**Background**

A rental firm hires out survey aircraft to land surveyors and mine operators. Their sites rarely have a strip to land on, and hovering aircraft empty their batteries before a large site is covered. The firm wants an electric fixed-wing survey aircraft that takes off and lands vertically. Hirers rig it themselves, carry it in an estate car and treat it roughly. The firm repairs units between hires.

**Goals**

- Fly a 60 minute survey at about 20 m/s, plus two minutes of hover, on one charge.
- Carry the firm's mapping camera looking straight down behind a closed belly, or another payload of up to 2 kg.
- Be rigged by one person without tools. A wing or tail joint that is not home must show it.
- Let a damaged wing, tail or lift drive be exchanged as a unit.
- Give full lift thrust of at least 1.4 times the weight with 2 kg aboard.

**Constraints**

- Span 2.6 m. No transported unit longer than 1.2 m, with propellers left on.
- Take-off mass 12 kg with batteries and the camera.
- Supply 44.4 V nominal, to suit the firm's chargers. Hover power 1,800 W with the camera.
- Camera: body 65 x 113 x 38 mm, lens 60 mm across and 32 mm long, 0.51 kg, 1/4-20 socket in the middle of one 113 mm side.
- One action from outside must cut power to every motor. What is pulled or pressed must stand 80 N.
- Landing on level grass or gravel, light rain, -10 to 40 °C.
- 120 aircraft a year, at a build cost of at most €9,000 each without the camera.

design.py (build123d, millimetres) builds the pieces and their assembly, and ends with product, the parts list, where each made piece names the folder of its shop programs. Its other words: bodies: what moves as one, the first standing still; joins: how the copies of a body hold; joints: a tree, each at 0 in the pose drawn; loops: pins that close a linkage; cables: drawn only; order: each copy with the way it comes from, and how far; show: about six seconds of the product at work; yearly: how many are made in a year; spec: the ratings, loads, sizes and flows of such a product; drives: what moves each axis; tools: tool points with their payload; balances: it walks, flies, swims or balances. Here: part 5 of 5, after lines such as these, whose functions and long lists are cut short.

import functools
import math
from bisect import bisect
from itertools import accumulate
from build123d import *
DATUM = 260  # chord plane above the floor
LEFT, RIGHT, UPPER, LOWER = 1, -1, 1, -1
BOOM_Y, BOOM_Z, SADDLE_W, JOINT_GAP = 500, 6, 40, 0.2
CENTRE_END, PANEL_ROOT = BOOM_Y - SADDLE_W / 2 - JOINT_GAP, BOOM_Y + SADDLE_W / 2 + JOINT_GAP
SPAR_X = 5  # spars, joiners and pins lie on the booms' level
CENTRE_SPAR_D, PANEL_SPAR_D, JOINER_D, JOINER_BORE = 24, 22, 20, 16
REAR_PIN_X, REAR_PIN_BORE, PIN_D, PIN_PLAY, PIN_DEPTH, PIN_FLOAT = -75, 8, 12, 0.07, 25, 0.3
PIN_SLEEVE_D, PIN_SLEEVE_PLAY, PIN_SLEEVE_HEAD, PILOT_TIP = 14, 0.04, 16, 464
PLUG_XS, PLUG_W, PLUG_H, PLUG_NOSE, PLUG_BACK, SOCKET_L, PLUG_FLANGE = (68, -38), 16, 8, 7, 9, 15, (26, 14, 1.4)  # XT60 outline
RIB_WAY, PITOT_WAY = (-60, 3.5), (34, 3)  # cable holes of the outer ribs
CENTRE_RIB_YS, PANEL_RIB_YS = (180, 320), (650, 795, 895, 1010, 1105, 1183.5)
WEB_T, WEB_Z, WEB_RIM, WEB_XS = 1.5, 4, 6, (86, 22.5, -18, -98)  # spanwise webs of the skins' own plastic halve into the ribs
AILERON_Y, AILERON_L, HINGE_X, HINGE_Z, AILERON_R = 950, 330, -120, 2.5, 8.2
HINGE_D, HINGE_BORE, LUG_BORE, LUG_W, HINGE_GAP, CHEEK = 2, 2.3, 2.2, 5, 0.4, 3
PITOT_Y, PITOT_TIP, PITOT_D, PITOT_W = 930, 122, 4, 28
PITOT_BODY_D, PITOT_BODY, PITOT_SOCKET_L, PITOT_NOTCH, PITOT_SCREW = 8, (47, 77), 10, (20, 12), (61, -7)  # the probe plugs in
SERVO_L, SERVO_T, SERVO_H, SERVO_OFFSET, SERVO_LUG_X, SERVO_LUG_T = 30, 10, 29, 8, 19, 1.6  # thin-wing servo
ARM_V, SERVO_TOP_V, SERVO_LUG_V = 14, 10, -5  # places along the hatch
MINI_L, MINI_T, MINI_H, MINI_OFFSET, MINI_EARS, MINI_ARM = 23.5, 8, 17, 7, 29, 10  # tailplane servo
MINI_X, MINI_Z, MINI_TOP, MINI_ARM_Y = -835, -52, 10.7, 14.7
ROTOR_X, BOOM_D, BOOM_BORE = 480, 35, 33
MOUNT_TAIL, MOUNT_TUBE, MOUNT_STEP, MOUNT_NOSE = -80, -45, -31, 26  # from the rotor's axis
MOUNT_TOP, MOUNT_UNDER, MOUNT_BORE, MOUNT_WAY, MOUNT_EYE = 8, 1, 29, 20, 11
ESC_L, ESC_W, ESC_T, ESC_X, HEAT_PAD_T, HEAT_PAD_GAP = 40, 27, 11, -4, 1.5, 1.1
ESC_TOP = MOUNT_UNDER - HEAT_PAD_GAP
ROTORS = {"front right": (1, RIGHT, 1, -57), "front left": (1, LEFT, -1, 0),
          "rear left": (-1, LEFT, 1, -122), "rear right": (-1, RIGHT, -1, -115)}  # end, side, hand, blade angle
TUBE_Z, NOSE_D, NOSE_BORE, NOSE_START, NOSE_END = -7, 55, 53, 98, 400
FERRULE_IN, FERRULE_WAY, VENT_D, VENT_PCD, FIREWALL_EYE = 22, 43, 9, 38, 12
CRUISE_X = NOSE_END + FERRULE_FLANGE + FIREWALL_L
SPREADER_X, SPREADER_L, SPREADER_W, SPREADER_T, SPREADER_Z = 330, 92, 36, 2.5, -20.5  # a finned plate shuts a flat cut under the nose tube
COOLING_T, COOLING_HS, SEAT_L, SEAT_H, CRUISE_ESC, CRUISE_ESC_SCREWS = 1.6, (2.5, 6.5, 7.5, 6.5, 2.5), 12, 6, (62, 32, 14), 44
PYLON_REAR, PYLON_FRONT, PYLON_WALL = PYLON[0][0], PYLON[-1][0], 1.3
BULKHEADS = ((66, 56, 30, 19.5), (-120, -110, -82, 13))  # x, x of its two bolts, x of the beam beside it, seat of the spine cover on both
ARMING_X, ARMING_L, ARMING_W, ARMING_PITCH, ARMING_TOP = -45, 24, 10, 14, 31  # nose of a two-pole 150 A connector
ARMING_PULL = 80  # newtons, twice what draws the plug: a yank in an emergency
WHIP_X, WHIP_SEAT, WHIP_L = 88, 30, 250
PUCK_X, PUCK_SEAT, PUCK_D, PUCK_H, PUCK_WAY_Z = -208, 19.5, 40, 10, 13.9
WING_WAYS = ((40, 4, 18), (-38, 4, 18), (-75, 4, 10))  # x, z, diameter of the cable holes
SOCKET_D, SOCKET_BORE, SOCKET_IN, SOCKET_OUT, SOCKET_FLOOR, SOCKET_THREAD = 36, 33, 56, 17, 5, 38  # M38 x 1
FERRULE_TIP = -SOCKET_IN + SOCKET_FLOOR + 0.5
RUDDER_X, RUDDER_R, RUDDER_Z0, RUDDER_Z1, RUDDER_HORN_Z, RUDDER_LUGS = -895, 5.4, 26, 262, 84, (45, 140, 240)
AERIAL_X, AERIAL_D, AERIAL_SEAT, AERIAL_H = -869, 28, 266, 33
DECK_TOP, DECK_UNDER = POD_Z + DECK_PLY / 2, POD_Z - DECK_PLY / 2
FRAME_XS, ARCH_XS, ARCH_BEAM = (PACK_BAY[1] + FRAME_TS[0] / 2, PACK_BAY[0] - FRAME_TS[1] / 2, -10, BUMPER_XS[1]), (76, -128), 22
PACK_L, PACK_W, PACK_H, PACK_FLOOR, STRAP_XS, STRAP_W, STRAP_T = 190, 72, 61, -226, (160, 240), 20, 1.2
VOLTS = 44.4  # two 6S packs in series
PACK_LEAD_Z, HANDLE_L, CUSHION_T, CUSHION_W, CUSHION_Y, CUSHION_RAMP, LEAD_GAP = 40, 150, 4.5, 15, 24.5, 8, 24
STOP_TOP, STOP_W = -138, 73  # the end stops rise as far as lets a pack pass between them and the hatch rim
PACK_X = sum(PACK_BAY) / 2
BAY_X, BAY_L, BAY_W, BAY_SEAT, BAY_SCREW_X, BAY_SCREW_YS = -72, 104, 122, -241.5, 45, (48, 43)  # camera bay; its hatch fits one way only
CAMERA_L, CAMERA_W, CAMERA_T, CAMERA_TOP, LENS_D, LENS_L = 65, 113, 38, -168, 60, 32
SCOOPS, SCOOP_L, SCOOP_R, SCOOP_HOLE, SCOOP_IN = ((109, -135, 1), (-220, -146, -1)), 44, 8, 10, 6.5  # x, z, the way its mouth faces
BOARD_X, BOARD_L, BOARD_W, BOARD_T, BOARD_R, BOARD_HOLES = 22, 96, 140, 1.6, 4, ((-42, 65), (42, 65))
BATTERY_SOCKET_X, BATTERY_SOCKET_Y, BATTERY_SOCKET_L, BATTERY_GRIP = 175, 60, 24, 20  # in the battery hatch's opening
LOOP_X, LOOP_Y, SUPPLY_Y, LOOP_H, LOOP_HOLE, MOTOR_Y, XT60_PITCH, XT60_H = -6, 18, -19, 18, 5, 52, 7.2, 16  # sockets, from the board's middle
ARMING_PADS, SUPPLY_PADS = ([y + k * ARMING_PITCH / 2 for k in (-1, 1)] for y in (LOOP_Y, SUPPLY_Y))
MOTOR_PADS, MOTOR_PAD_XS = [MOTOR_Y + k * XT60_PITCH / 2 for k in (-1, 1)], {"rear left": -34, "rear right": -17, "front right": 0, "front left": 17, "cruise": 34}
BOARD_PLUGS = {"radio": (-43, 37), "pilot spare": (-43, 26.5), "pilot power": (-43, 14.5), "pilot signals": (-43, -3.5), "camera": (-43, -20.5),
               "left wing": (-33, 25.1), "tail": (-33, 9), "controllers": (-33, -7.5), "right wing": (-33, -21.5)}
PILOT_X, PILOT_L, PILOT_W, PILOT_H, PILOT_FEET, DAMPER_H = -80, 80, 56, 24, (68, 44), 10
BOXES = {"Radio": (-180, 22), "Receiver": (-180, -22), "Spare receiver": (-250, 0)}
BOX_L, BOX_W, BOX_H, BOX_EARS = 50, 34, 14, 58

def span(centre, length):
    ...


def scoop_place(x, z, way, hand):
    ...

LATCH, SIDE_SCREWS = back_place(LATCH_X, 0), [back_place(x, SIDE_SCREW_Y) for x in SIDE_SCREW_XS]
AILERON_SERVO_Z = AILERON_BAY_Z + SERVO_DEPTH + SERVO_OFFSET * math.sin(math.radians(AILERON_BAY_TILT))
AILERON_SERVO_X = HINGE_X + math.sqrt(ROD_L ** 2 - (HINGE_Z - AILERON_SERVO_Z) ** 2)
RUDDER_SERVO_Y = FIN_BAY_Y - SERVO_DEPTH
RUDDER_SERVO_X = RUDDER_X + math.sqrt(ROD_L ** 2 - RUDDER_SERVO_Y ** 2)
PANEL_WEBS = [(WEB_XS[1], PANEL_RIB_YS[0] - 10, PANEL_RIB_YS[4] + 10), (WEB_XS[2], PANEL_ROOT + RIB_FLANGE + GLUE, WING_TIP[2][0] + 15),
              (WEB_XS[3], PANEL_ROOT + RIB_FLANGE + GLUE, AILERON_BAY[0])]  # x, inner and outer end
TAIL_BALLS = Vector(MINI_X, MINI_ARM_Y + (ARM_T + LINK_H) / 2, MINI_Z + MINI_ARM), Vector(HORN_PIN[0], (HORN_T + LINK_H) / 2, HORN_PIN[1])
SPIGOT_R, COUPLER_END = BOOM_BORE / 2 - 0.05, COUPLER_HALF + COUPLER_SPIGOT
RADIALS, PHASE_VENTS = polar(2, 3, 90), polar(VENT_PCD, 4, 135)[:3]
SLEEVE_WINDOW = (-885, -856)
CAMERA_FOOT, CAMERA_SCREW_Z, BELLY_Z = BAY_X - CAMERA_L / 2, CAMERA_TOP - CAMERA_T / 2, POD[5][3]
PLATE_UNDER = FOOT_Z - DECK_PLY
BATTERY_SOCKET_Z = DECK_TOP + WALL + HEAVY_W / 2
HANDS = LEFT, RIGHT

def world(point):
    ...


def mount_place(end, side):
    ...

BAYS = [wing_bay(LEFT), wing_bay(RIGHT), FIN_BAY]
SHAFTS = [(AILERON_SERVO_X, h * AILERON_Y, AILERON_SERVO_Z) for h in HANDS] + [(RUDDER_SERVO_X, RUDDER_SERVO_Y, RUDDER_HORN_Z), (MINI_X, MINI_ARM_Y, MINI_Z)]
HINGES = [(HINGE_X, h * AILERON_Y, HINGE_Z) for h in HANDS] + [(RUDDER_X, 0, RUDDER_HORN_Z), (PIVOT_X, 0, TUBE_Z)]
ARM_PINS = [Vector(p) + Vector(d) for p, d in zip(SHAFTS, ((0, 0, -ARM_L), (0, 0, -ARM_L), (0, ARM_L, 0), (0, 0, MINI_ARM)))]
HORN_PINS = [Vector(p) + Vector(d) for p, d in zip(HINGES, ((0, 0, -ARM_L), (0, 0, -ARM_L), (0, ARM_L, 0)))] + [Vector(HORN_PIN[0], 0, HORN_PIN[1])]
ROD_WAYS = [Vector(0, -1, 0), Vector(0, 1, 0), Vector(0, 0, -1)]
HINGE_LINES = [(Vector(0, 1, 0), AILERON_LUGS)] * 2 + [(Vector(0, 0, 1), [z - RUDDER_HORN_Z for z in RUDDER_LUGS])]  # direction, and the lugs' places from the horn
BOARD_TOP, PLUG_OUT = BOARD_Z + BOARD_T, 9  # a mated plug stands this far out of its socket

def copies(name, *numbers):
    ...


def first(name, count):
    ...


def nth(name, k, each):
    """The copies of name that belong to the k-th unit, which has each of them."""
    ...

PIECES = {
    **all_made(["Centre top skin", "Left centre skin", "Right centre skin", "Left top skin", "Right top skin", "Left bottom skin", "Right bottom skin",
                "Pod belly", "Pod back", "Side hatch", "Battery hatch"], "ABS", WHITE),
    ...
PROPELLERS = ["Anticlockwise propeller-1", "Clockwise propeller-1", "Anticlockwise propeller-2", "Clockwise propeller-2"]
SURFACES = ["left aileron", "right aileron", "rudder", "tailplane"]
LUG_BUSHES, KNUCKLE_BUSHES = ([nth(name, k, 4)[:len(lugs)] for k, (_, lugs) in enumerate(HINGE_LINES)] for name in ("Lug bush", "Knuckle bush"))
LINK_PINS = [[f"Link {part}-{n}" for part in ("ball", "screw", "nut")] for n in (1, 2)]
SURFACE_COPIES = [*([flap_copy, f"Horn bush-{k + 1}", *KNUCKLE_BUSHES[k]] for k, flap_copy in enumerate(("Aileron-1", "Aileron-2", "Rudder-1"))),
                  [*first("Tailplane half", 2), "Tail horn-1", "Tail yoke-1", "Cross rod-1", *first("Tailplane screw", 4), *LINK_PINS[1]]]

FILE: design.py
SERVOS, ARMS, RODS = [*first("Wing servo", 3), "Tail servo-1"], [*first("Wing servo arm", 3), "Tail servo arm-1"], [*first("Pushrod", 3), "Tail pushrod-1"]
HINGE_AXES, THROWS = [[0, 1, 0], [0, 1, 0], [0, 0, 1], [0, 1, 0]], (20, 20, 25, 12)
SERVO_RANGES = [[-t, t] for t in THROWS[:3]] + [[-46, 52.5]]  # arm and horn are equal, but for the tailplane's; the autopilot sets the end points
BOOM_ROTORS = [[k for k, r in enumerate(ROTORS.values()) if r[1] == h] for h in HANDS]

BODIES = {"airframe": [], "cruise propeller": ["Cruise motor bell-1", "Cruise propeller-1", "Spinner nut-1"]}
JOINTS = [{"name": "cruise propeller", "type": "hinge", "on": "airframe", "moves": "cruise propeller", "at": world((CRUISE_X, 0, TUBE_Z)), "axis": [1, 0, 0]}]
DRIVES = [{"joint": "cruise propeller", "by": ["Cruise motor base-1", "Cruise motor bell-1"], "rated": 0.8, "peak": 1.3, "speed": 48000}]
LOOPS = []
for k, (name, (end, side, hand, _)) in enumerate(ROTORS.items()):
    BODIES[f"{name} rotor"] = [f"Lift motor bell-{k + 1}", PROPELLERS[k], f"Propeller plate-{k + 1}", *nth("Propeller screw", k, 2)]
    JOINTS.append({"name": f"{name} rotor", "type": "hinge", "on": "airframe", "moves": f"{name} rotor", "at": world((end * ROTOR_X, side * BOOM_Y, BOOM_Z + MOUNT_TOP)),
                   "axis": [0, 0, hand]})
    DRIVES.append({"joint": f"{name} rotor", "by": [f"Lift motor base-{k + 1}", f"Lift motor bell-{k + 1}"], "rated": 1.0, "peak": 1.5, "speed": 34200})
for k, name in enumerate(SURFACES):
    BODIES.update({name: SURFACE_COPIES[k], f"{name} servo": [ARMS[k], *(LINK_PINS[0] if k == 3 else ())],
                   f"{name} rod": [RODS[k], *(first("Ball link", 2) if k == 3 else nth("Rod retainer", k, 2))]})
    JOINTS += [{"name": f"{name} servo", "type": "hinge", "on": "airframe", "moves": f"{name} servo", "at": world(SHAFTS[k]), "axis": HINGE_AXES[k],
                "range": SERVO_RANGES[k]},
               # The rod swings only as far as its linkage lets it
               {"name": f"{name} rod", "type": "hinge", "on": f"{name} servo", "moves": f"{name} rod", "at": world(ARM_PINS[k]), "axis": HINGE_AXES[k]},
               {"name": name, "type": "hinge", "on": "airframe", "moves": name, "at": world(HINGES[k]), "axis": HINGE_AXES[k], "range": [-THROWS[k], THROWS[k]]}]
    LOOPS.append({"between": [f"{name} rod", name], "at": world(HORN_PINS[k]), "axis": HINGE_AXES[k]})
    DRIVES.append({"joint": f"{name} servo", "by": [SERVOS[k], ARMS[k]], "rated": 0.25 if k < 3 else 0.17, "peak": 0.75 if k < 3 else 0.5, "speed": 400})


def joined(how, a, others):
    return [[a, b, how] for b in others]


def lettered(name, letters, n):
    return [f"{name} {k}-{n}" for k in letters]


FRAMES = ["Nose frame-1", "Battery frame-1", "Middle frame-1", "Rear frame-1"]
ARCHES, RAILS, TONGUES = ([f"Front {name}-1", f"Rear {name}-1"] for name in ("arch", "rail", "tongue"))
PYLON_INSERTS = [*first("Spine insert", 4), *first("Arming insert", 2)]
BOARD_SOCKETS = [*first("Motor socket", 5), "Loop socket-1", "Supply socket-1"]
# Glue is epoxy. Under pads, feet, gasket and patch aerial it is adhesive tape, on foam boots contact adhesive, and on a hinge wire a spot of silicone
# An insert is pressed in hot and holds by its knurl; a plug holds by its sprung contacts; a strap closes by hook and loop
# The wing is closed on a jig that holds the pylon, and both end ribs by their pilot holes; a bead of filled epoxy 10 wide laps the skins at the trailing edge
# The connectors of the boom, panel and tail joints are bonded in while mated, and the tongues with their hatch shut, so that they line up.
JOINS = [
    *joined("glue", "Pylon-1", ["Pylon fairing-1", "Centre spar-1", "Nose tube-1", "Tail socket-1", "Aerial socket-1", "Satellite aerial-1", "Spine gasket-1",
                                "Rear spine gasket-1", *first("Bolt sleeve", 4)]),
    *joined("press", "Pylon-1", [*PYLON_INSERTS, "Plunger insert-1"]),
    ["Arming socket-1", "Arming plug-1", "press"],
    *joined("glue", "Nose tube-1", ["Nose ferrule-1", *first("Spreader seat", 2)]), *joined("glue", "Firewall-1", first("Lead bush", 3)),
    *joined("glue", "Tail socket-1", ["Tail key-1", "Tail receptacle-1"]), *joined("glue", "Tail ferrule-1", ["Tail tube-1", "Tail plug-1", "Tail dowel-2"]),
    *joined("glue", "Fin-1", ["Tail tube-1", "Tail dowel-1", "Keel-1", "Rudder wire-1", "Aerial socket-2", *first("Pivot bush", 2), *LUG_BUSHES[2]]),
    ["Tail horn-1", "Tail yoke-1", "glue"],
    *joined("glue", "Deck-1", ["Pod belly-1", "Pod back-1", "Hatch rim-1", "Board cradle-1", *FRAMES, "Foot frame-1", *ARCHES, *first("Deck nut", 6), *first("Socket holder", 2)]),
    *joined("glue", "Pod belly-1", [*FRAMES, "Foot frame-1", "Camera frame-1", "Front pad-1", "Rear pad-1"]),
    *joined("glue", "Pod back-1", [*ARCHES, "Hatch rim-1", *RAILS, *copies("Scoop", 2, 4)]), *joined("glue", "Pylon plate-1", [*ARCHES, *first("Plate nut", 4)]),
    *joined("glue", "Battery floor-1", [*FRAMES[:2], "Foot frame-1"]), ["Battery hatch-1", "Hatch tongue-1", "glue"], ["Hatch rim-1", "Latch insert-1", "press"],
    *joined("glue", "Side hatch-1", [*TONGUES, *copies("Scoop", 1, 3)]), *[[rail, insert, "press"] for k, rail in enumerate(RAILS) for insert in nth("Side insert", k, 2)],
    *joined("press", "Camera frame-1", first("Bay insert", 4)), *joined("press", "Camera hatch-1", first("Damper insert", 4)),
    *joined("glue", "Camera hatch-1", ["Camera window-1", "Bay pad-1"]),
    *joined("solder", "Power board-1", [*BOARD_SOCKETS, *first("Motor fuse", 5)]), *joined("press", "Board cradle-1", first("Board insert", 2)),
    *[[socket, socket.replace("socket", "plug"), "press"] for socket in BOARD_SOCKETS],
    *[[strap, held, "tie"] for strap in first("Battery strap", 2) for held in ("Battery floor-1", *first("Battery", 2))],
    *joined("glue", "Pitot holder-1", ["Pitot socket-1", "Left bottom skin-1", "Left top skin-1"]),
    *[[rod, retainer, "clamp"] for k, rod in enumerate(RODS[:3]) for retainer in nth("Rod retainer", k, 2)],
    *[join for surface, *bushes in SURFACE_COPIES[:3] for join in joined("glue", surface, bushes)],
    *[[f"{a}-{n}", f"{b}-{n}", "glue"] for n in range(1, 5) for a, b in (("Boom tube", "Motor mount"), ("Boom socket", "Boom socket boot"), ("Lift controller", "Heat pad"))],
    *[join for k in range(4) for join in joined("glue", f"Boom tube-{k + 1}", nth("Boom dowel", k, 2))],
]
for k, side in enumerate(("Left", "Right")):
    n, ribs, webs = k + 1, lettered("Panel rib", "ABCDEF", k + 1), lettered("Panel web", "ABC", k + 1)
    inner, inner_webs = [*nth("Centre rib", k, 2), f"{side} end rib-1"], lettered("Centre web", "ABCD", n)
    centre = ["Pylon-1", *inner, *inner_webs, *nth("Centre nose strip", k, 2)]
    outer = [f"{side} root rib-1", *ribs, *webs, f"{side} nose strip-1", f"{side} tip strip-1", f"{side} aileron spar-1"]
    JOINS += [
        *joined("glue", "Centre spar-1", inner), *joined("glue", f"Centre top skin-{n}", [*centre, f"{side} centre skin-1"]), *joined("glue", f"{side} centre skin-1", centre),
        *[[rib_copy, web_copy, "glue"] for rib_copy in inner[:2] for web_copy in inner_webs],
        *[[rib_copy, web_copy, "glue"] for rib_copy, y in zip(ribs, PANEL_RIB_YS) for web_copy, (_, y0, y1) in zip(webs, PANEL_WEBS) if y0 < y < y1],
        *joined("glue", f"{side} end rib-1", [*nth("Boom socket boot", k, 2), f"Panel socket boot-{n}", *nth("Lock bush", k, 2)]),
        [f"Panel socket boot-{n}", f"Panel socket-{n}", "glue"],
        *joined("glue", f"Panel spar-{n}", [f"Wing joiner-{n}", *outer[:5]]), *joined("glue", f"{side} top skin-1", [*outer, f"{side} bottom skin-1"]),
        *joined("glue", f"{side} bottom skin-1", [*outer, f"{side} servo frame-1"]),
        *joined("glue", f"{side} root rib-1", [f"Lock pin-{n}", f"Lock dowel-{n}", f"Incidence pin-{n}"]), *joined("glue", f"{side} aileron spar-1", LUG_BUSHES[k]),
        [f"Incidence pin-{n}", f"Panel plug-{n}", "glue"], *joined("glue", f"Saddle-{n}", [f"Boom coupler-{n}", *nth("Boom plug", k, 2)]),
        *joined("glue", f"Boom coupler-{n}", [*nth("Pin sleeve", k, 2), *nth("Boom plug", k, 2), *(f"Boom tube-{r + 1}" for r in BOOM_ROTORS[k])]),
        *joined("glue", f"Wire guide-{n}", [outer[0], outer[1], outer[-1], f"Aileron wire-{n}"]),
        [f"Lock bush-{2 * n}", f"Ball lock pin-{n}", "snap"],
        *joined("press", f"Spreader seat-{n}", nth("Seat insert", k, 2)), *joined("glue", FRAMES[k], nth("Pack cushion", k, 2)),
        *joined("glue", ("Front pad-1", "Rear pad-1")[k], nth("Foot adhesive", k, 2)),
        [f"Socket holder-{n}", f"Battery socket-{n}", "glue"], [f"Battery socket-{n}", f"Battery plug-{n}", "press"],
    ]

UP, DOWN, FORE, AFT, PORT, STARBOARD = [0, 0, 1], [0, 0, -1], [1, 0, 0], [-1, 0, 0], [0, 1, 0], [0, -1, 0]
LATCH_WAY, SIDE_WAYS = Plane(LATCH).z_dir, [Plane(place).z_dir for place in SIDE_SCREWS]


def put(names, way=None, travel=30, **more):
    return {"put": [names] if isinstance(names, str) else names, **({"from": list(way), "travel": travel} if way else {}), **more}


def group(name, *steps):
    return {"group": name, "steps": list(steps)}


def scoop_steps(hand):
    return [put(f"Scoop-{2 * k + 1 + HANDS.index(hand)}", scoop_place(*scoop, hand).z_dir, 10) for k, scoop in enumerate(SCOOPS)]


def side_steps(name):
    return [put(f"{name}-{k + 1}", way, 12) for k, way in enumerate(SIDE_WAYS)]


def servo_steps(k):
    """A flat servo goes onto its hatch, and the two into their bay."""
    inward = Plane(BAYS[k]).z_dir
    return [group(f"{SURFACES[k]} servo", put(f"Servo hatch-{k + 1}"), put([SERVOS[k], ARMS[k]], inward, 40), put(nth("Servo screw", k, 2), inward)),
            put(f"@{SURFACES[k]} servo", -inward, 40), put(nth("Hatch screw", k, 4), -inward)]


def rod_steps(k):
    return [put(f"Horn bush-{k + 1}", -ROD_WAYS[k], 6), put(RODS[k], -ROD_WAYS[k], 12), put(nth("Rod retainer", k, 2), ROD_WAYS[k], 4)]


def bush_steps(k, bushes, clear):
    """Each hinge bush comes along its hinge line, from the side away from the horn."""
    way, lugs = HINGE_LINES[k]
    return [put(bush_copy, path=[list(way * math.copysign(LUG_W - 0.5, lug)), [clear, 0, 0]]) for bush_copy, lug in zip(bushes[k], lugs)]


def flap_steps(k):
    return [*bush_steps(k, LUG_BUSHES, -70), group(SURFACES[k], put(SURFACE_COPIES[k][0]), *bush_steps(k, KNUCKLE_BUSHES, 15)), put(f"@{SURFACES[k]}", AFT, 80)]


def lift_steps(k):
    n = k + 1
    motor = [f"Lift motor base-{n}", f"Lift motor windings-{n}", *nth("Lift motor bearing", k, 2), f"Lift motor bell-{n}"]
    way = FORE if list(ROTORS.values())[k][0] > 0 else AFT
    return [put(f"Boom tube-{n}", way, 120), put(f"Motor mount-{n}", way, 50), put(nth("Boom dowel", k, 2), DOWN, 10),
            put(motor, UP), put(nth("Lift motor screw", k, 4), DOWN),
            group(f"lift controller {n}", put(f"Motor housing-{n}"), put(f"Lift controller-{n}", UP), put(f"Heat pad-{n}", UP)),
            put(f"@lift controller {n}", DOWN, 50), put(copies("Housing screw", n, n + 4), DOWN)]


def wing_steps(k):
    """One side of the centre section, its boom and its outer panel."""
    side, n, out, inward = ("Left", "Right")[k], k + 1, (PORT, STARBOARD)[k], (STARBOARD, PORT)[k]
    ribs, webs = lettered("Panel rib", "ABCDEF", n), lettered("Panel web", "ABC", n)
    pitot = [group("pitot holder", put("Pitot holder-1"), put("Pitot socket-1", AFT, 15)), put("@pitot holder", UP, 40)] if k == 0 else []
    probe = [put("Pitot probe-1", FORE, 45), put("Pitot screw-1", DOWN)] if k == 0 else []
    sockets = [(f"{kind} socket-{m}", f"{kind} socket boot-{m}") for kind, m in (("Boom", 2 * n - 1), ("Boom", 2 * n), ("Panel", n))]
    centre = [group(f"{side} centre frame", put(f"Centre web A-{n}"), put(nth("Centre rib", k, 2), DOWN, 40), put(lettered("Centre web", "BCD", n), UP, 40),
                    *(put(strip, FORE, 20) for strip in nth("Centre nose strip", k, 2))),
              put(f"@{side} centre frame", out, 460),
              group(f"{side} end", put(f"{side} end rib-1"), put(f"Lock bush-{2 * n - 1}", DOWN, 8), put(f"Lock bush-{2 * n}", UP, 8),
                    *(step for socket, boot in sockets for step in (group(socket, put(socket), put(boot, inward, 18)), put(f"@{socket}", out, 40)))),
              put(f"@{side} end", out, 60), put(f"{side} centre skin-1", DOWN, 40), put(f"Centre top skin-{n}", UP, 40)]
    outer = [group(f"{side} boom", put(f"Saddle-{n}"), put(f"Boom coupler-{n}", FORE, 300), put(nth("Pin sleeve", k, 2), out, 60), put(nth("Boom plug", k, 2), inward),
                   *(s for r in BOOM_ROTORS[k] for s in lift_steps(r))),
             put(f"@{side} boom", out, 40),
             group(f"{side} panel", put(f"{side} bottom skin-1"), put(f"{side} servo frame-1", UP),
                   group(f"{side} skeleton", put(f"{side} root rib-1"), put(f"Panel spar-{n}", out, 40), *(put(rib, out, 400) for rib in ribs[:4]),
                         put(f"Wing joiner-{n}", inward, 270), put([f"Lock pin-{n}", f"Incidence pin-{n}"], inward, 40), put(f"Lock dowel-{n}", UP),
                         put(f"Panel plug-{n}", inward), put(webs, UP, 40), put(ribs[4:], DOWN, 40), put(f"{side} nose strip-1", FORE), put(f"{side} tip strip-1", FORE, 240)),
                   put(f"@{side} skeleton", UP, 50),
                   put(f"{side} aileron spar-1", UP, 50), put(f"Wire guide-{n}", inward, 280), *pitot, put(f"{side} top skin-1", UP, 50), *probe,
                   *flap_steps(k), put(f"Aileron wire-{n}", inward, 620), *servo_steps(k), *rod_steps(k)),
             put(f"@{side} panel", out, 290), put([f"Ball lock {part}-{n}" for part in ("pin", "handle", "button")], DOWN, 45)]
    return centre, outer


ORDER = [
    put("Deck-1"),
    group("battery cradle", put("Battery floor-1"), put(FRAMES[0], FORE), put(FRAMES[1], AFT), put("Foot frame-1", DOWN, 80), put(first("Pack cushion", 4), UP, 100)),
    put("@battery cradle", DOWN), put(FRAMES[2:], DOWN),
    put(first("Deck nut", 6), DOWN), put(["Radio-1", *first("Satellite receiver", 2)], UP), put(first("Flange screw", 6), UP),
    group("autopilot", put("Autopilot-1"), put(first("Damper", 4), DOWN)), put("@autopilot", UP), put(first("Deck screw", 4), DOWN),
    put(["Board cradle-1", *first("Socket holder", 2)], UP), put(first("Board insert", 2), UP), put(first("Battery socket", 2), FORE),
    put(ARCHES, UP, 90), group("pylon plate", put("Pylon plate-1"), put(first("Plate nut", 4), DOWN)), put("@pylon plate", UP),
    group("belly", put("Pod belly-1"), put("Camera frame-1", UP, 100), put(first("Bay insert", 4), DOWN), put(["Front pad-1", "Rear pad-1"], DOWN),
          *(put([f"Rubber foot-{n}", f"Foot adhesive-{n}"], DOWN) for n in range(1, 5))),
    put("@belly", DOWN, 100),
    group("back", put("Pod back-1"), put(["Hatch rim-1", *RAILS], DOWN, 110), put("Latch insert-1", LATCH_WAY), *side_steps("Side insert"), *scoop_steps(RIGHT)),
    put("@back", UP, 110),
    group("centre body", put("Pylon-1"), put("Pylon fairing-1", AFT), put([*PYLON_INSERTS, "Aerial socket-1", "Satellite aerial-1"], UP),
          put("Plunger insert-1", PORT), put(first("Bolt sleeve", 4), DOWN), put("Centre spar-1", PORT, 560),
          group("tail socket", put("Tail socket-1"), put(["Tail key-1", "Tail receptacle-1"], FORE)), put("@tail socket", AFT, 80),
          group("nose", put("Nose tube-1"), *(put(seat, FORE, 125) for seat in first("Spreader seat", 2)), put(first("Seat insert", 4), DOWN), put("Nose ferrule-1", FORE),
                group("cruise controller", put("Heat spreader-1"), put("Cruise controller-1", UP), put(first("Spreader screw", 4), DOWN)),
                put("@cruise controller", DOWN), put(nth("Spreader screw", 1, 4), DOWN)),
          put("@nose", FORE, 60), *wing_steps(0)[0], *wing_steps(1)[0]),
    put("@centre body", UP, 60), put(first("Bolt washer", 4), UP, 120), put(first("Pod bolt", 4), UP, 120),
    group("power board", put("Power board-1"), put([*BOARD_SOCKETS, *first("Motor fuse", 5)], UP)), put("@power board", path=[[0, 5, 0], [0, 0, 5], [0, 170, 0]]), put(first("Board screw", 2), UP),
    put([socket.replace("socket", "plug") for socket in BOARD_SOCKETS], UP, 12),
    group("side hatch", put("Side hatch-1"), put(TONGUES, STARBOARD), *scoop_steps(LEFT)), put("@side hatch", path=[[0, 0, 9], [0, 80, 0]]),
    *side_steps("Side washer"), *side_steps("Side screw"),
    put("Arming socket-1", UP), put(first("Arming screw", 2), UP),
    put(["Spine gasket-1", "Rear spine gasket-1"], UP), put(["Spine cover-1", "Rear spine cover-1"], UP), put(first("Spine screw", 4), UP), put("Radio aerial-1", UP),
    group("cruise drive", put("Firewall-1"), put(first("Lead bush", 3), FORE),
          put(["Cruise motor base-1", "Cruise motor windings-1", *first("Cruise motor bearing", 2), "Cruise motor bell-1"], FORE),
          put(first("Cruise motor screw", 4), AFT)),
    put("@cruise drive", FORE), *(put(f"Firewall screw-{k + 1}", (0, y, z), 15) for k, (y, z) in enumerate(RADIALS)),
    group("tail", put("Fin-1"), put("Keel-1", DOWN), put("Pivot bush-1", PORT), put("Pivot bush-2", STARBOARD), put("Aerial socket-2", UP), put("Fin aerial-1", UP),
          *flap_steps(2), put("Rudder wire-1", UP, 260), *servo_steps(2), *rod_steps(2),
          put("Cross rod-1", PORT, 310),
          group("left tailplane", put("Tail horn-1"), put("Tail yoke-1", PORT), put("Tailplane half-1", PORT), put(first("Tailplane screw", 2), DOWN)),
          put("@left tailplane", PORT, 300), put("Tailplane half-2", STARBOARD, 300), put(nth("Tailplane screw", 1, 2), UP), put("Link screw-2", STARBOARD, 15),
          group("tailplane servo", put([SERVOS[3], ARMS[3]]), put("Link screw-1", STARBOARD, 15), put("Tail servo mount-1", UP, 20), put(copies("Servo screw", 7, 8), PORT),
                group("tailplane rod", put(RODS[3]), *(put([f"Ball link-{k + 1}", f"Link ball-{k + 1}"], (TAIL_BALLS[k] - TAIL_BALLS[1 - k]).normalized(), 10) for k in (0, 1))),
                put("@tailplane rod", PORT, 15), put("Link nut-1", PORT, 6)),
          put("@tailplane servo", PORT), put(first("Mount screw", 2), PORT), put("Link nut-2", PORT, 6),
          put("Tail tube-1", FORE, 130), group("tail collar", put("Tail collar-1"), put("Collar ring-1", FORE)), put("@tail collar", FORE, 120),
          group("tail ferrule", put("Tail ferrule-1"), put("Tail plug-1", FORE)), put("@tail ferrule", FORE, 80),
          put(first("Tail dowel", 2), STARBOARD, 10)),
    put("@tail", AFT, 90), put(["Tail plunger body-1", "Tail plunger pin-1"], PORT),
    *wing_steps(0)[1], *wing_steps(1)[1],
    group("camera", put("Camera hatch-1"), put("Bay pad-1", DOWN), put(["Camera window-1", *first("Damper insert", 4)], UP), put(nth("Damper", 1, 4), UP),
          put("Camera cradle-1", UP), put(first("Cradle screw", 4), UP), put("Camera-1", UP, 70), put("Camera screw-1", AFT)),
    put("@camera", DOWN, 100), put(first("Bay screw", 4), DOWN),
    *(put([f"Battery-{n}", f"Battery handle-{n}"], path=[[0, 0, STOP_TOP + 1.5 - PACK_FLOOR - (n - 1) * PACK_H], [80, 0, 0], [0, 170, 0]]) for n in (1, 2)),
    put(first("Battery strap", 2), in_place="threaded"), put(first("Battery plug", 2), FORE, 15),
    group("battery hatch", put("Battery hatch-1"), put("Hatch tongue-1", DOWN, 60)), put("@battery hatch", path=[[7, 0, 0], [0, 0, 14], [240, 0, 0]]),
    put("Latch washer-1", LATCH_WAY, 12), put("Latch screw-1", LATCH_WAY, 12),
    put(PROPELLERS, UP), put(first("Propeller plate", 4), UP), put(first("Propeller screw", 8), UP), put("Cruise propeller-1", FORE), put("Spinner nut-1", FORE),
    put("Arming plug-1", UP),
]

RED, DARK, PALE = "red rubber", "black rubber", "grey rubber"
CORES = ((3.5, RED, 3.9), (3.5, DARK, 0), (2, PALE, -3.1))  # plus, minus and signal of a speed controller: diameter, colour, place side by side
HEAVY_D, PLUG_TOP, PILOT_Z = 6.5, BOARD_TOP + 5, DECK_TOP + DAMPER_H + PILOT_H / 2
OVER_PILOT, BOX_TOP, BULKHEAD_Z, RECEPTACLE_X = PILOT_Z + PILOT_H, DECK_TOP + BOX_H, TUBE_Z - 7, PYLON_REAR + SOCKET_IN + 8


def lead(d, finish, *corners, beside_d=0):
    """A cable of straight runs between corners, each rounded to a little over three diameters: its own, or its thicker neighbour's."""
    corners = [Vector(c) for c in corners]
    runs = [(b - a).normalized() for a, b in zip(corners, corners[1:])]
    points = [(corners[0], runs[0])]
    for corner, u, v in zip(corners[1:], runs, runs[1:]):
        back = 3.15 * max(d, beside_d) * math.tan(math.radians(u.get_angle(v) / 2))
        points += [(corner - u * back, u), (corner + v * back, v)] if back > 0.3 else [(corner, (u + v).normalized())]
    points.append((corners[-1], runs[-1]))
    return {"d": d, "finish": finish, "through": [["airframe", [round(v, 2) for v in world(p)], [round(v, 3) for v in way]] for p, way in points]}


def from_socket(name, rise, along=0.0):
    x, y = BOARD_PLUGS[name]
    return (BOARD_X + x, y + along, PLUG_TOP), (BOARD_X + x, y + along, PLUG_TOP + rise)


RISERS = {"rear left": (-32, 17), "front left": (22, 18), "cruise": (34, 4), "front right": (31, -17), "rear right": (-14, -17)}  # where the leads pass the pylon's plate


def from_pads(name, core):
    """A controller's plus, minus or signal lead, from the board to the pylon's plate."""
    (x, y), o, top = RISERS[name], CORES[core][2], BOARD_TOP + XT60_H + PLUG_OUT
    if core == 2:
        return *from_socket("controllers", 30, 2.4 * (2 - list(RISERS).index(name))), (x + o, y, PLATE_UNDER - (14 if y < 0 else 4))
    return *((BOARD_X + MOTOR_PAD_XS[name], MOTOR_PADS[core], top + z) for z in (0, 9 + 3 * core)), (x + o, y, PLATE_UNDER - 8)


def lift_leads(name):
    """Board to the socket in the wing's end rib, the boom's plug to the controller, and its three phases to the windings."""
    end, side, _, _ = ROTORS[name]
    (way_x, way_z, _), plug_x, mount = WING_WAYS[end < 0], PLUG_XS[end < 0], Pos(0, 0, -DATUM) * mount_place(end, side)
    on_mount = lambda *points: [(mount * Pos(*p)).position for p in points]
    leads = []
    for core, (d, colour, o) in enumerate(CORES):
        y, across_boom, low = RISERS[name][1], side * (BOOM_Y + 6 - end * o), ESC_TOP - ESC_T / 2
        hump = [(REAR_PIN_X + dx, across_boom - side * 4, BOOM_Z + 9.4) for dx in (6, -8)] if end < 0 else []
        leads += [lead(d, colour, *from_pads(name, core), (way_x + o, y, -40), (way_x + o, y, way_z), (way_x + o, side * 75, way_z),
                       (plug_x + o, side * (CENTRE_RIB_YS[0] - 20), BOOM_Z), (plug_x + o, side * (CENTRE_END - SOCKET_L), BOOM_Z)),
                  lead(d, colour, (plug_x + o, side * (BOOM_Y - SADDLE_W / 2 + PLUG_BACK), BOOM_Z), (plug_x + o, across_boom, BOOM_Z), *hump, (end * COUPLER_END, across_boom, BOOM_Z),
                       *on_mount((MOUNT_TAIL, side * (0.5 - o), low), (ESC_X - ESC_L / 2, side * (0.5 - o), low)), beside_d=3.5),
                  lead(3, DARK, *on_mount(*((3.5 * (core - 1), *p) for p in ((ESC_W / 2, low), (ESC_W / 2 + 9.6, low), (ESC_W / 2 + 9.6, MOUNT_TOP + 6.5)))))]
    return leads


def cruise_leads():
    leads, rear, front, z = [], *span(SPREADER_X, CRUISE_ESC[0]), TUBE_Z + SPREADER_Z + SEAT_H + 3
    x, y = RISERS["cruise"]
    for core, ((d, colour, o), vent) in enumerate(zip(CORES, PHASE_VENTS)):
        vent, phase_y = [v * (VENT_PCD - 3) / VENT_PCD for v in vent], (-3, -9, 6)[core]
        leads += [lead(d, colour, *from_pads("cruise", core), (x + o, y, BULKHEAD_Z - o), (NOSE_START + 30, y, BULKHEAD_Z - o), (rear - 30, 2 * o, z), (rear, 2 * o, z)),
                  lead(3, DARK, (front, phase_y, z), (front + SEAT_L + 4, phase_y, z), (NOSE_END + 6, vent[0], TUBE_Z + vent[1]), (CRUISE_X + 10, vent[0], TUBE_Z + vent[1]))]
    return leads

def supply_leads():
    """Each pack to its plug, the sockets in series to the board, and the arming loop up to the spine.
    Both sockets have minus below and plus above; the link joins the left one's minus to the right one's plus."""
    leads, front, back, poles = [], PACK_X + PACK_L / 2, BATTERY_SOCKET_X - BATTERY_SOCKET_L, span(BATTERY_SOCKET_Z, ARMING_PITCH)
    for side, z in ((LEFT, PACK_FLOOR + PACK_H + PACK_LEAD_Z), (RIGHT, PACK_FLOOR + PACK_LEAD_Z)):
        for start, pole, colour in zip(span(z, ARMING_PITCH), poles, (DARK, RED)):
            leads.append(lead(HEAVY_D, colour, (front, 0, start), (front + 22, 0, start), (front + 22, side * 40, pole), (front - 36, side * BATTERY_SOCKET_Y, pole),
                              (BATTERY_SOCKET_X + BATTERY_GRIP, side * BATTERY_SOCKET_Y, pole)))
    (minus, plus), y = poles, BATTERY_SOCKET_Y
    link_x, plug_x, plug_z = FRAME_XS[1] - 7, BOARD_X + LOOP_X + ARMING_W / 2, BOARD_TOP + LOOP_H + 7
    leads += [lead(HEAVY_D, DARK, (back, y, minus), (link_x, y, minus), (link_x, -y, plus), (back, -y, plus)),
              lead(HEAVY_D, RED, (back, y, plus), (link_x + 13, y, plus), (link_x - 23, SUPPLY_PADS[1], plug_z), (plug_x, SUPPLY_PADS[1], plug_z)),
              lead(HEAVY_D, DARK, (back, -y, minus), (link_x + 3, -y, minus), (link_x - 31, SUPPLY_PADS[0], plug_z), (plug_x, SUPPLY_PADS[0], plug_z))]
    for y, k in zip(ARMING_PADS, (1, -1)):
        top, spine_x, x = BOARD_TOP + LOOP_H + PLUG_OUT, ARMING_X + k * ARMING_PITCH / 2, BOARD_X + LOOP_X
        leads.append(lead(HEAVY_D, RED, (x, y, top), (x, y, top + 12), (k * 7 - 6, 2, PLATE_UNDER), (spine_x, 0, -30), (spine_x, 0, ARMING_TOP - 16)))
    return leads


def wing_leads(side):
    """Board to the panel's socket, and its plug to the aileron servo."""
    way_x, way_z, _ = WING_WAYS[2]
    servo_x, servo_y = AILERON_SERVO_X + 2, side * (AILERON_Y + SERVO_TOP_V - ARM_V - SERVO_H)
    return [lead(3.5, PALE, *from_socket("left wing" if side == LEFT else "right wing", 26), (-50, side * 17, PLATE_UNDER - 8), (way_x, side * 17, -40), (way_x, side * 17, way_z),
                 (way_x, side * CENTRE_RIB_YS[1], way_z), (way_x, side * (PILOT_TIP - 50), BOOM_Z), (way_x, side * (PILOT_TIP - SOCKET_L), BOOM_Z)),
            lead(3.5, PALE, *((REAR_PIN_X - 1.9, side * y, BOOM_Z) for y in (PILOT_TIP + 12, PANEL_ROOT + 50)),
                 *((RIB_WAY[0], side * y, RIB_WAY[1]) for y in (PANEL_RIB_YS[0] - 10, PANEL_RIB_YS[2])),
                 (servo_x, servo_y - side * 5, AILERON_SERVO_Z + 1), (servo_x, servo_y, AILERON_SERVO_Z + 1))]


def aft_leads():
    """Tail, sensors, aerials and camera."""
    rear_wall, plug_x, over_spar = BULKHEADS[1][0], PYLON_REAR - FERRULE_TIP - 12, BOOM_Z + PANEL_SPAR_D / 2 + 2
    box = lambda name, dx, dy, z=OVER_PILOT: [(BOXES[name][0] + dx, BOXES[name][1] + dy, h) for h in (z, BOX_TOP)]
    drop = lambda y, z: [(rear_wall - 12, y, z), (-88, y, z), (-88, y, OVER_PILOT)]
    down_tube = lambda x, y, z: [(plug_x, y, TUBE_Z + z), (x, y, TUBE_Z + z)]
    servo_foot, keel_y = RUDDER_HORN_Z + SERVO_TOP_V - ARM_V - SERVO_H, -3
    return [
        lead(3, PALE, *((REAR_PIN_X + 1.9, y, BOOM_Z) for y in (PILOT_TIP + 12, PANEL_ROOT + 36)), (WEB_XS[2], PANEL_ROOT + 56, 9),
             (SPAR_X - 7, PANEL_ROOT + 66, over_spar), (SPAR_X + 9, PANEL_ROOT + 74, over_spar), (PITOT_WAY[0], PANEL_RIB_YS[0] - 16, PITOT_WAY[1]),
             (PITOT_WAY[0], PANEL_RIB_YS[2] + 4, PITOT_WAY[1]), (WEB_XS[1] + 4, PITOT_Y - 16, 0), (WEB_XS[1] + 4, PITOT_Y, 0), (PITOT_BODY[0] - PITOT_SOCKET_L, PITOT_Y, 0)),
        lead(4, PALE, *from_socket("tail", 12), (-62, 0, PLATE_UNDER - 6), (-76, 0, BULKHEAD_Z - 2), (rear_wall - 10, 0, BULKHEAD_Z - 2), (RECEPTACLE_X + 10, 0, TUBE_Z),
             (RECEPTACLE_X, 0, TUBE_Z)),
        lead(3.5, PALE, *down_tube(SLEEVE_WINDOW[1] - 5, 2.5, 0), (SLEEVE_WINDOW[1] - 5, 2.5, 22), (RUDDER_SERVO_X, RUDDER_SERVO_Y, 34),
             (RUDDER_SERVO_X, RUDDER_SERVO_Y, servo_foot)),
        lead(3.5, PALE, *down_tube(SLEEVE_WINDOW[0] + 10, keel_y, -2), (SLEEVE_WINDOW[0] + 10, keel_y, MINI_Z), (MINI_X - MINI_OFFSET - MINI_L / 2, keel_y, MINI_Z)),
        lead(2, DARK, *down_tube(AERIAL_X, 0, 3), (AERIAL_X, 0, AERIAL_SEAT - 10)),
        lead(2, DARK, (RECEPTACLE_X, -4.5, TUBE_Z), (RECEPTACLE_X + 10, -4.5, TUBE_Z), *drop(-5, BULKHEAD_Z), *box("Spare receiver", 12, -5)),
        lead(1.7, DARK, (PUCK_X, -2, PUCK_SEAT), (PUCK_X, -2, PUCK_WAY_Z), (RECEPTACLE_X + 2, -2, PUCK_WAY_Z), *drop(-8, BULKHEAD_Z + 4), *box("Receiver", -12, 6)),
        lead(1.7, PALE, (PUCK_X, 2, PUCK_SEAT), (PUCK_X, 2, PUCK_WAY_Z), (RECEPTACLE_X + 2, 2, PUCK_WAY_Z), *drop(6, BULKHEAD_Z + 4)[:2], (-88, 6, PILOT_Z + PILOT_H / 2)),
        lead(2, DARK, (WHIP_X, 0, WHIP_SEAT - 10), (WHIP_X, 0, 5), (WHIP_X - 7, 9, BULKHEAD_Z), (45, 9, BULKHEAD_Z), (-20, 10, PLATE_UNDER - 2), (-45, 10, OVER_PILOT + 3),
             *box("Radio", -12, -8, OVER_PILOT + 3)),
        lead(3.5, PALE, *from_socket("radio", 12), (PILOT_X + PILOT_L / 2, 32, OVER_PILOT - 5), *box("Radio", 0, 8, OVER_PILOT - 5)),
        lead(3.5, PALE, *from_socket("camera", 14), (PILOT_X + 42, -48, PLUG_TOP + 14), (PILOT_X + 16, -48, PLUG_TOP + 14), (PILOT_X + 16, -48, CAMERA_TOP)),
        *(lead(3.5, PALE, *from_socket(name, PILOT_Z + 4 - PLUG_TOP), (PILOT_X + PILOT_L / 2, min(BOARD_PLUGS[name][1], PILOT_W / 2 - 6), PILOT_Z + 4))
          for name in ("pilot power", "pilot spare", "pilot signals")),
        *(lead(3.5, PALE, (PILOT_X - PILOT_L / 2, y, PILOT_Z + 4), *box(name, 20, 0, PILOT_Z + 4)) for name, (_, y) in BOXES.items()),
    ]


# Rails, all from the power board. 44.4 V: two 6S packs in series, each with its 150 A fuse, on 10 mm2 and 150 A plugs: 40 A in hover, 68 A in transition with the
#   cruise motor at full power, 140 A with all five motors at their peak. The motors' share runs through the arming plug on the spine: pulling it cuts all five.
#   Four 5 A stages, each behind its own fuse: 5 V, 12 V, and 7.4 V twice. A 2 A regulator on the 12 V makes a spare 5 V.
#   Each servo's, the camera's and the pitot sensor's supply has a fast fuse or a current limit of its own, which parts a short in it from the other loads.
# Each lift motor, 28 A: 40 A fuse on the board, 40 A controller under its mount, three 2.5 mm2 phases; 2.5 mm2 pair and signal lead through the boom's plug (lift_leads).
# Cruise motor, 28 A: 40 A controller with brake in the nose tube, wired likewise (cruise_leads).
# Servos, 1.5 A each at stall, each on its own contact and 2 A fuse: left aileron and rudder on one 7.4 V stage, right aileron and tailplane on the other.
#   Ailerons: the wing leads, through the hollow incidence pins. Rudder and tailplane: the tail lead, through the plug in the tail joint, with the fin aerial's coaxial line.
# Pitot sensor, I2C, and 5 V from a short-proof 0.15 A regulator on the left 7.4 V: the left wing lead. Compass in the patch aerial, 5 V and CAN: a flat lead from the autopilot.
# Autopilot: a signal lead, and a lead each from the 5 V and the spare 5 V to its two inputs, which it joins by ideal diodes; either carries it and both receivers.
# Radio and camera, 12 V: a lead each; the camera's has a 1.5 A fuse, and carries the trigger and the shutter's answer.
# Receivers, 5 V: serial leads from the autopilot; each aerial has its coaxial line.
# No two of the board's small plugs are alike. JST GH: radio 2 pins, camera 4, spare 5 V 5, autopilot's power 6, controllers 10, signals 14. JST PH: right wing 3, tail 6, left wing 7.
# Leads are drawn taut. Their spare length at the covers, their ties, and the small plugs at motors, servos and boxes are left out
CABLES = [*supply_leads(), *(c for name in ROTORS for c in lift_leads(name)), *cruise_leads(), *wing_leads(LEFT), *wing_leads(RIGHT), *aft_leads()]

SPIN, FULL_THRUST = [f"{name} rotor" for name in ROTORS], 56
product = {
    "name": "Lift-plus-cruise VTOL survey aircraft, 2.6 m span",
    "yearly": 120,
    "pieces": PIECES, "bodies": BODIES, "joins": JOINS, "joints": JOINTS, "loops": LOOPS, "drives": DRIVES, "cables": CABLES, "order": ORDER,
    "tools": [{"on": "Camera hatch-1", "at": world((BAY_X, 0, CAMERA_SCREW_Z)), "payload_kg": 2}],
    "balances": True,
    "show": [
        {"move": {"left aileron servo": 20, "right aileron servo": -20, "rudder servo": 25, "tailplane servo": 45}, "seconds": 0.7},
        {"move": {"left aileron servo": -20, "right aileron servo": 20, "rudder servo": -25, "tailplane servo": -45}, "seconds": 1},
        {"move": {**{f"{name} servo": 0 for name in SURFACES}, **{name: 1080 for name in SPIN}}, "seconds": 1.5, "steady": True},
        {"move": {**{name: 2160 for name in SPIN}, "cruise propeller": 1080, "tailplane servo": 16}, "seconds": 1.5, "steady": True},
        {"move": {"cruise propeller": 2520, "left aileron servo": 12, "right aileron servo": -12, "rudder servo": 8, "tailplane servo": 0}, "seconds": 1.5, "steady": True},
    ],
    "spec": {"size": [None, 2600, None], "grams": 12000, "volts": VOLTS, "watts": 1800,
             "loads": [*({"on": f"Motor mount-{k + 1}", "newtons": FULL_THRUST, "way": UP} for k in range(len(ROTORS))),
                       {"on": "Arming socket-1", "newtons": ARMING_PULL, "way": UP}]},
}
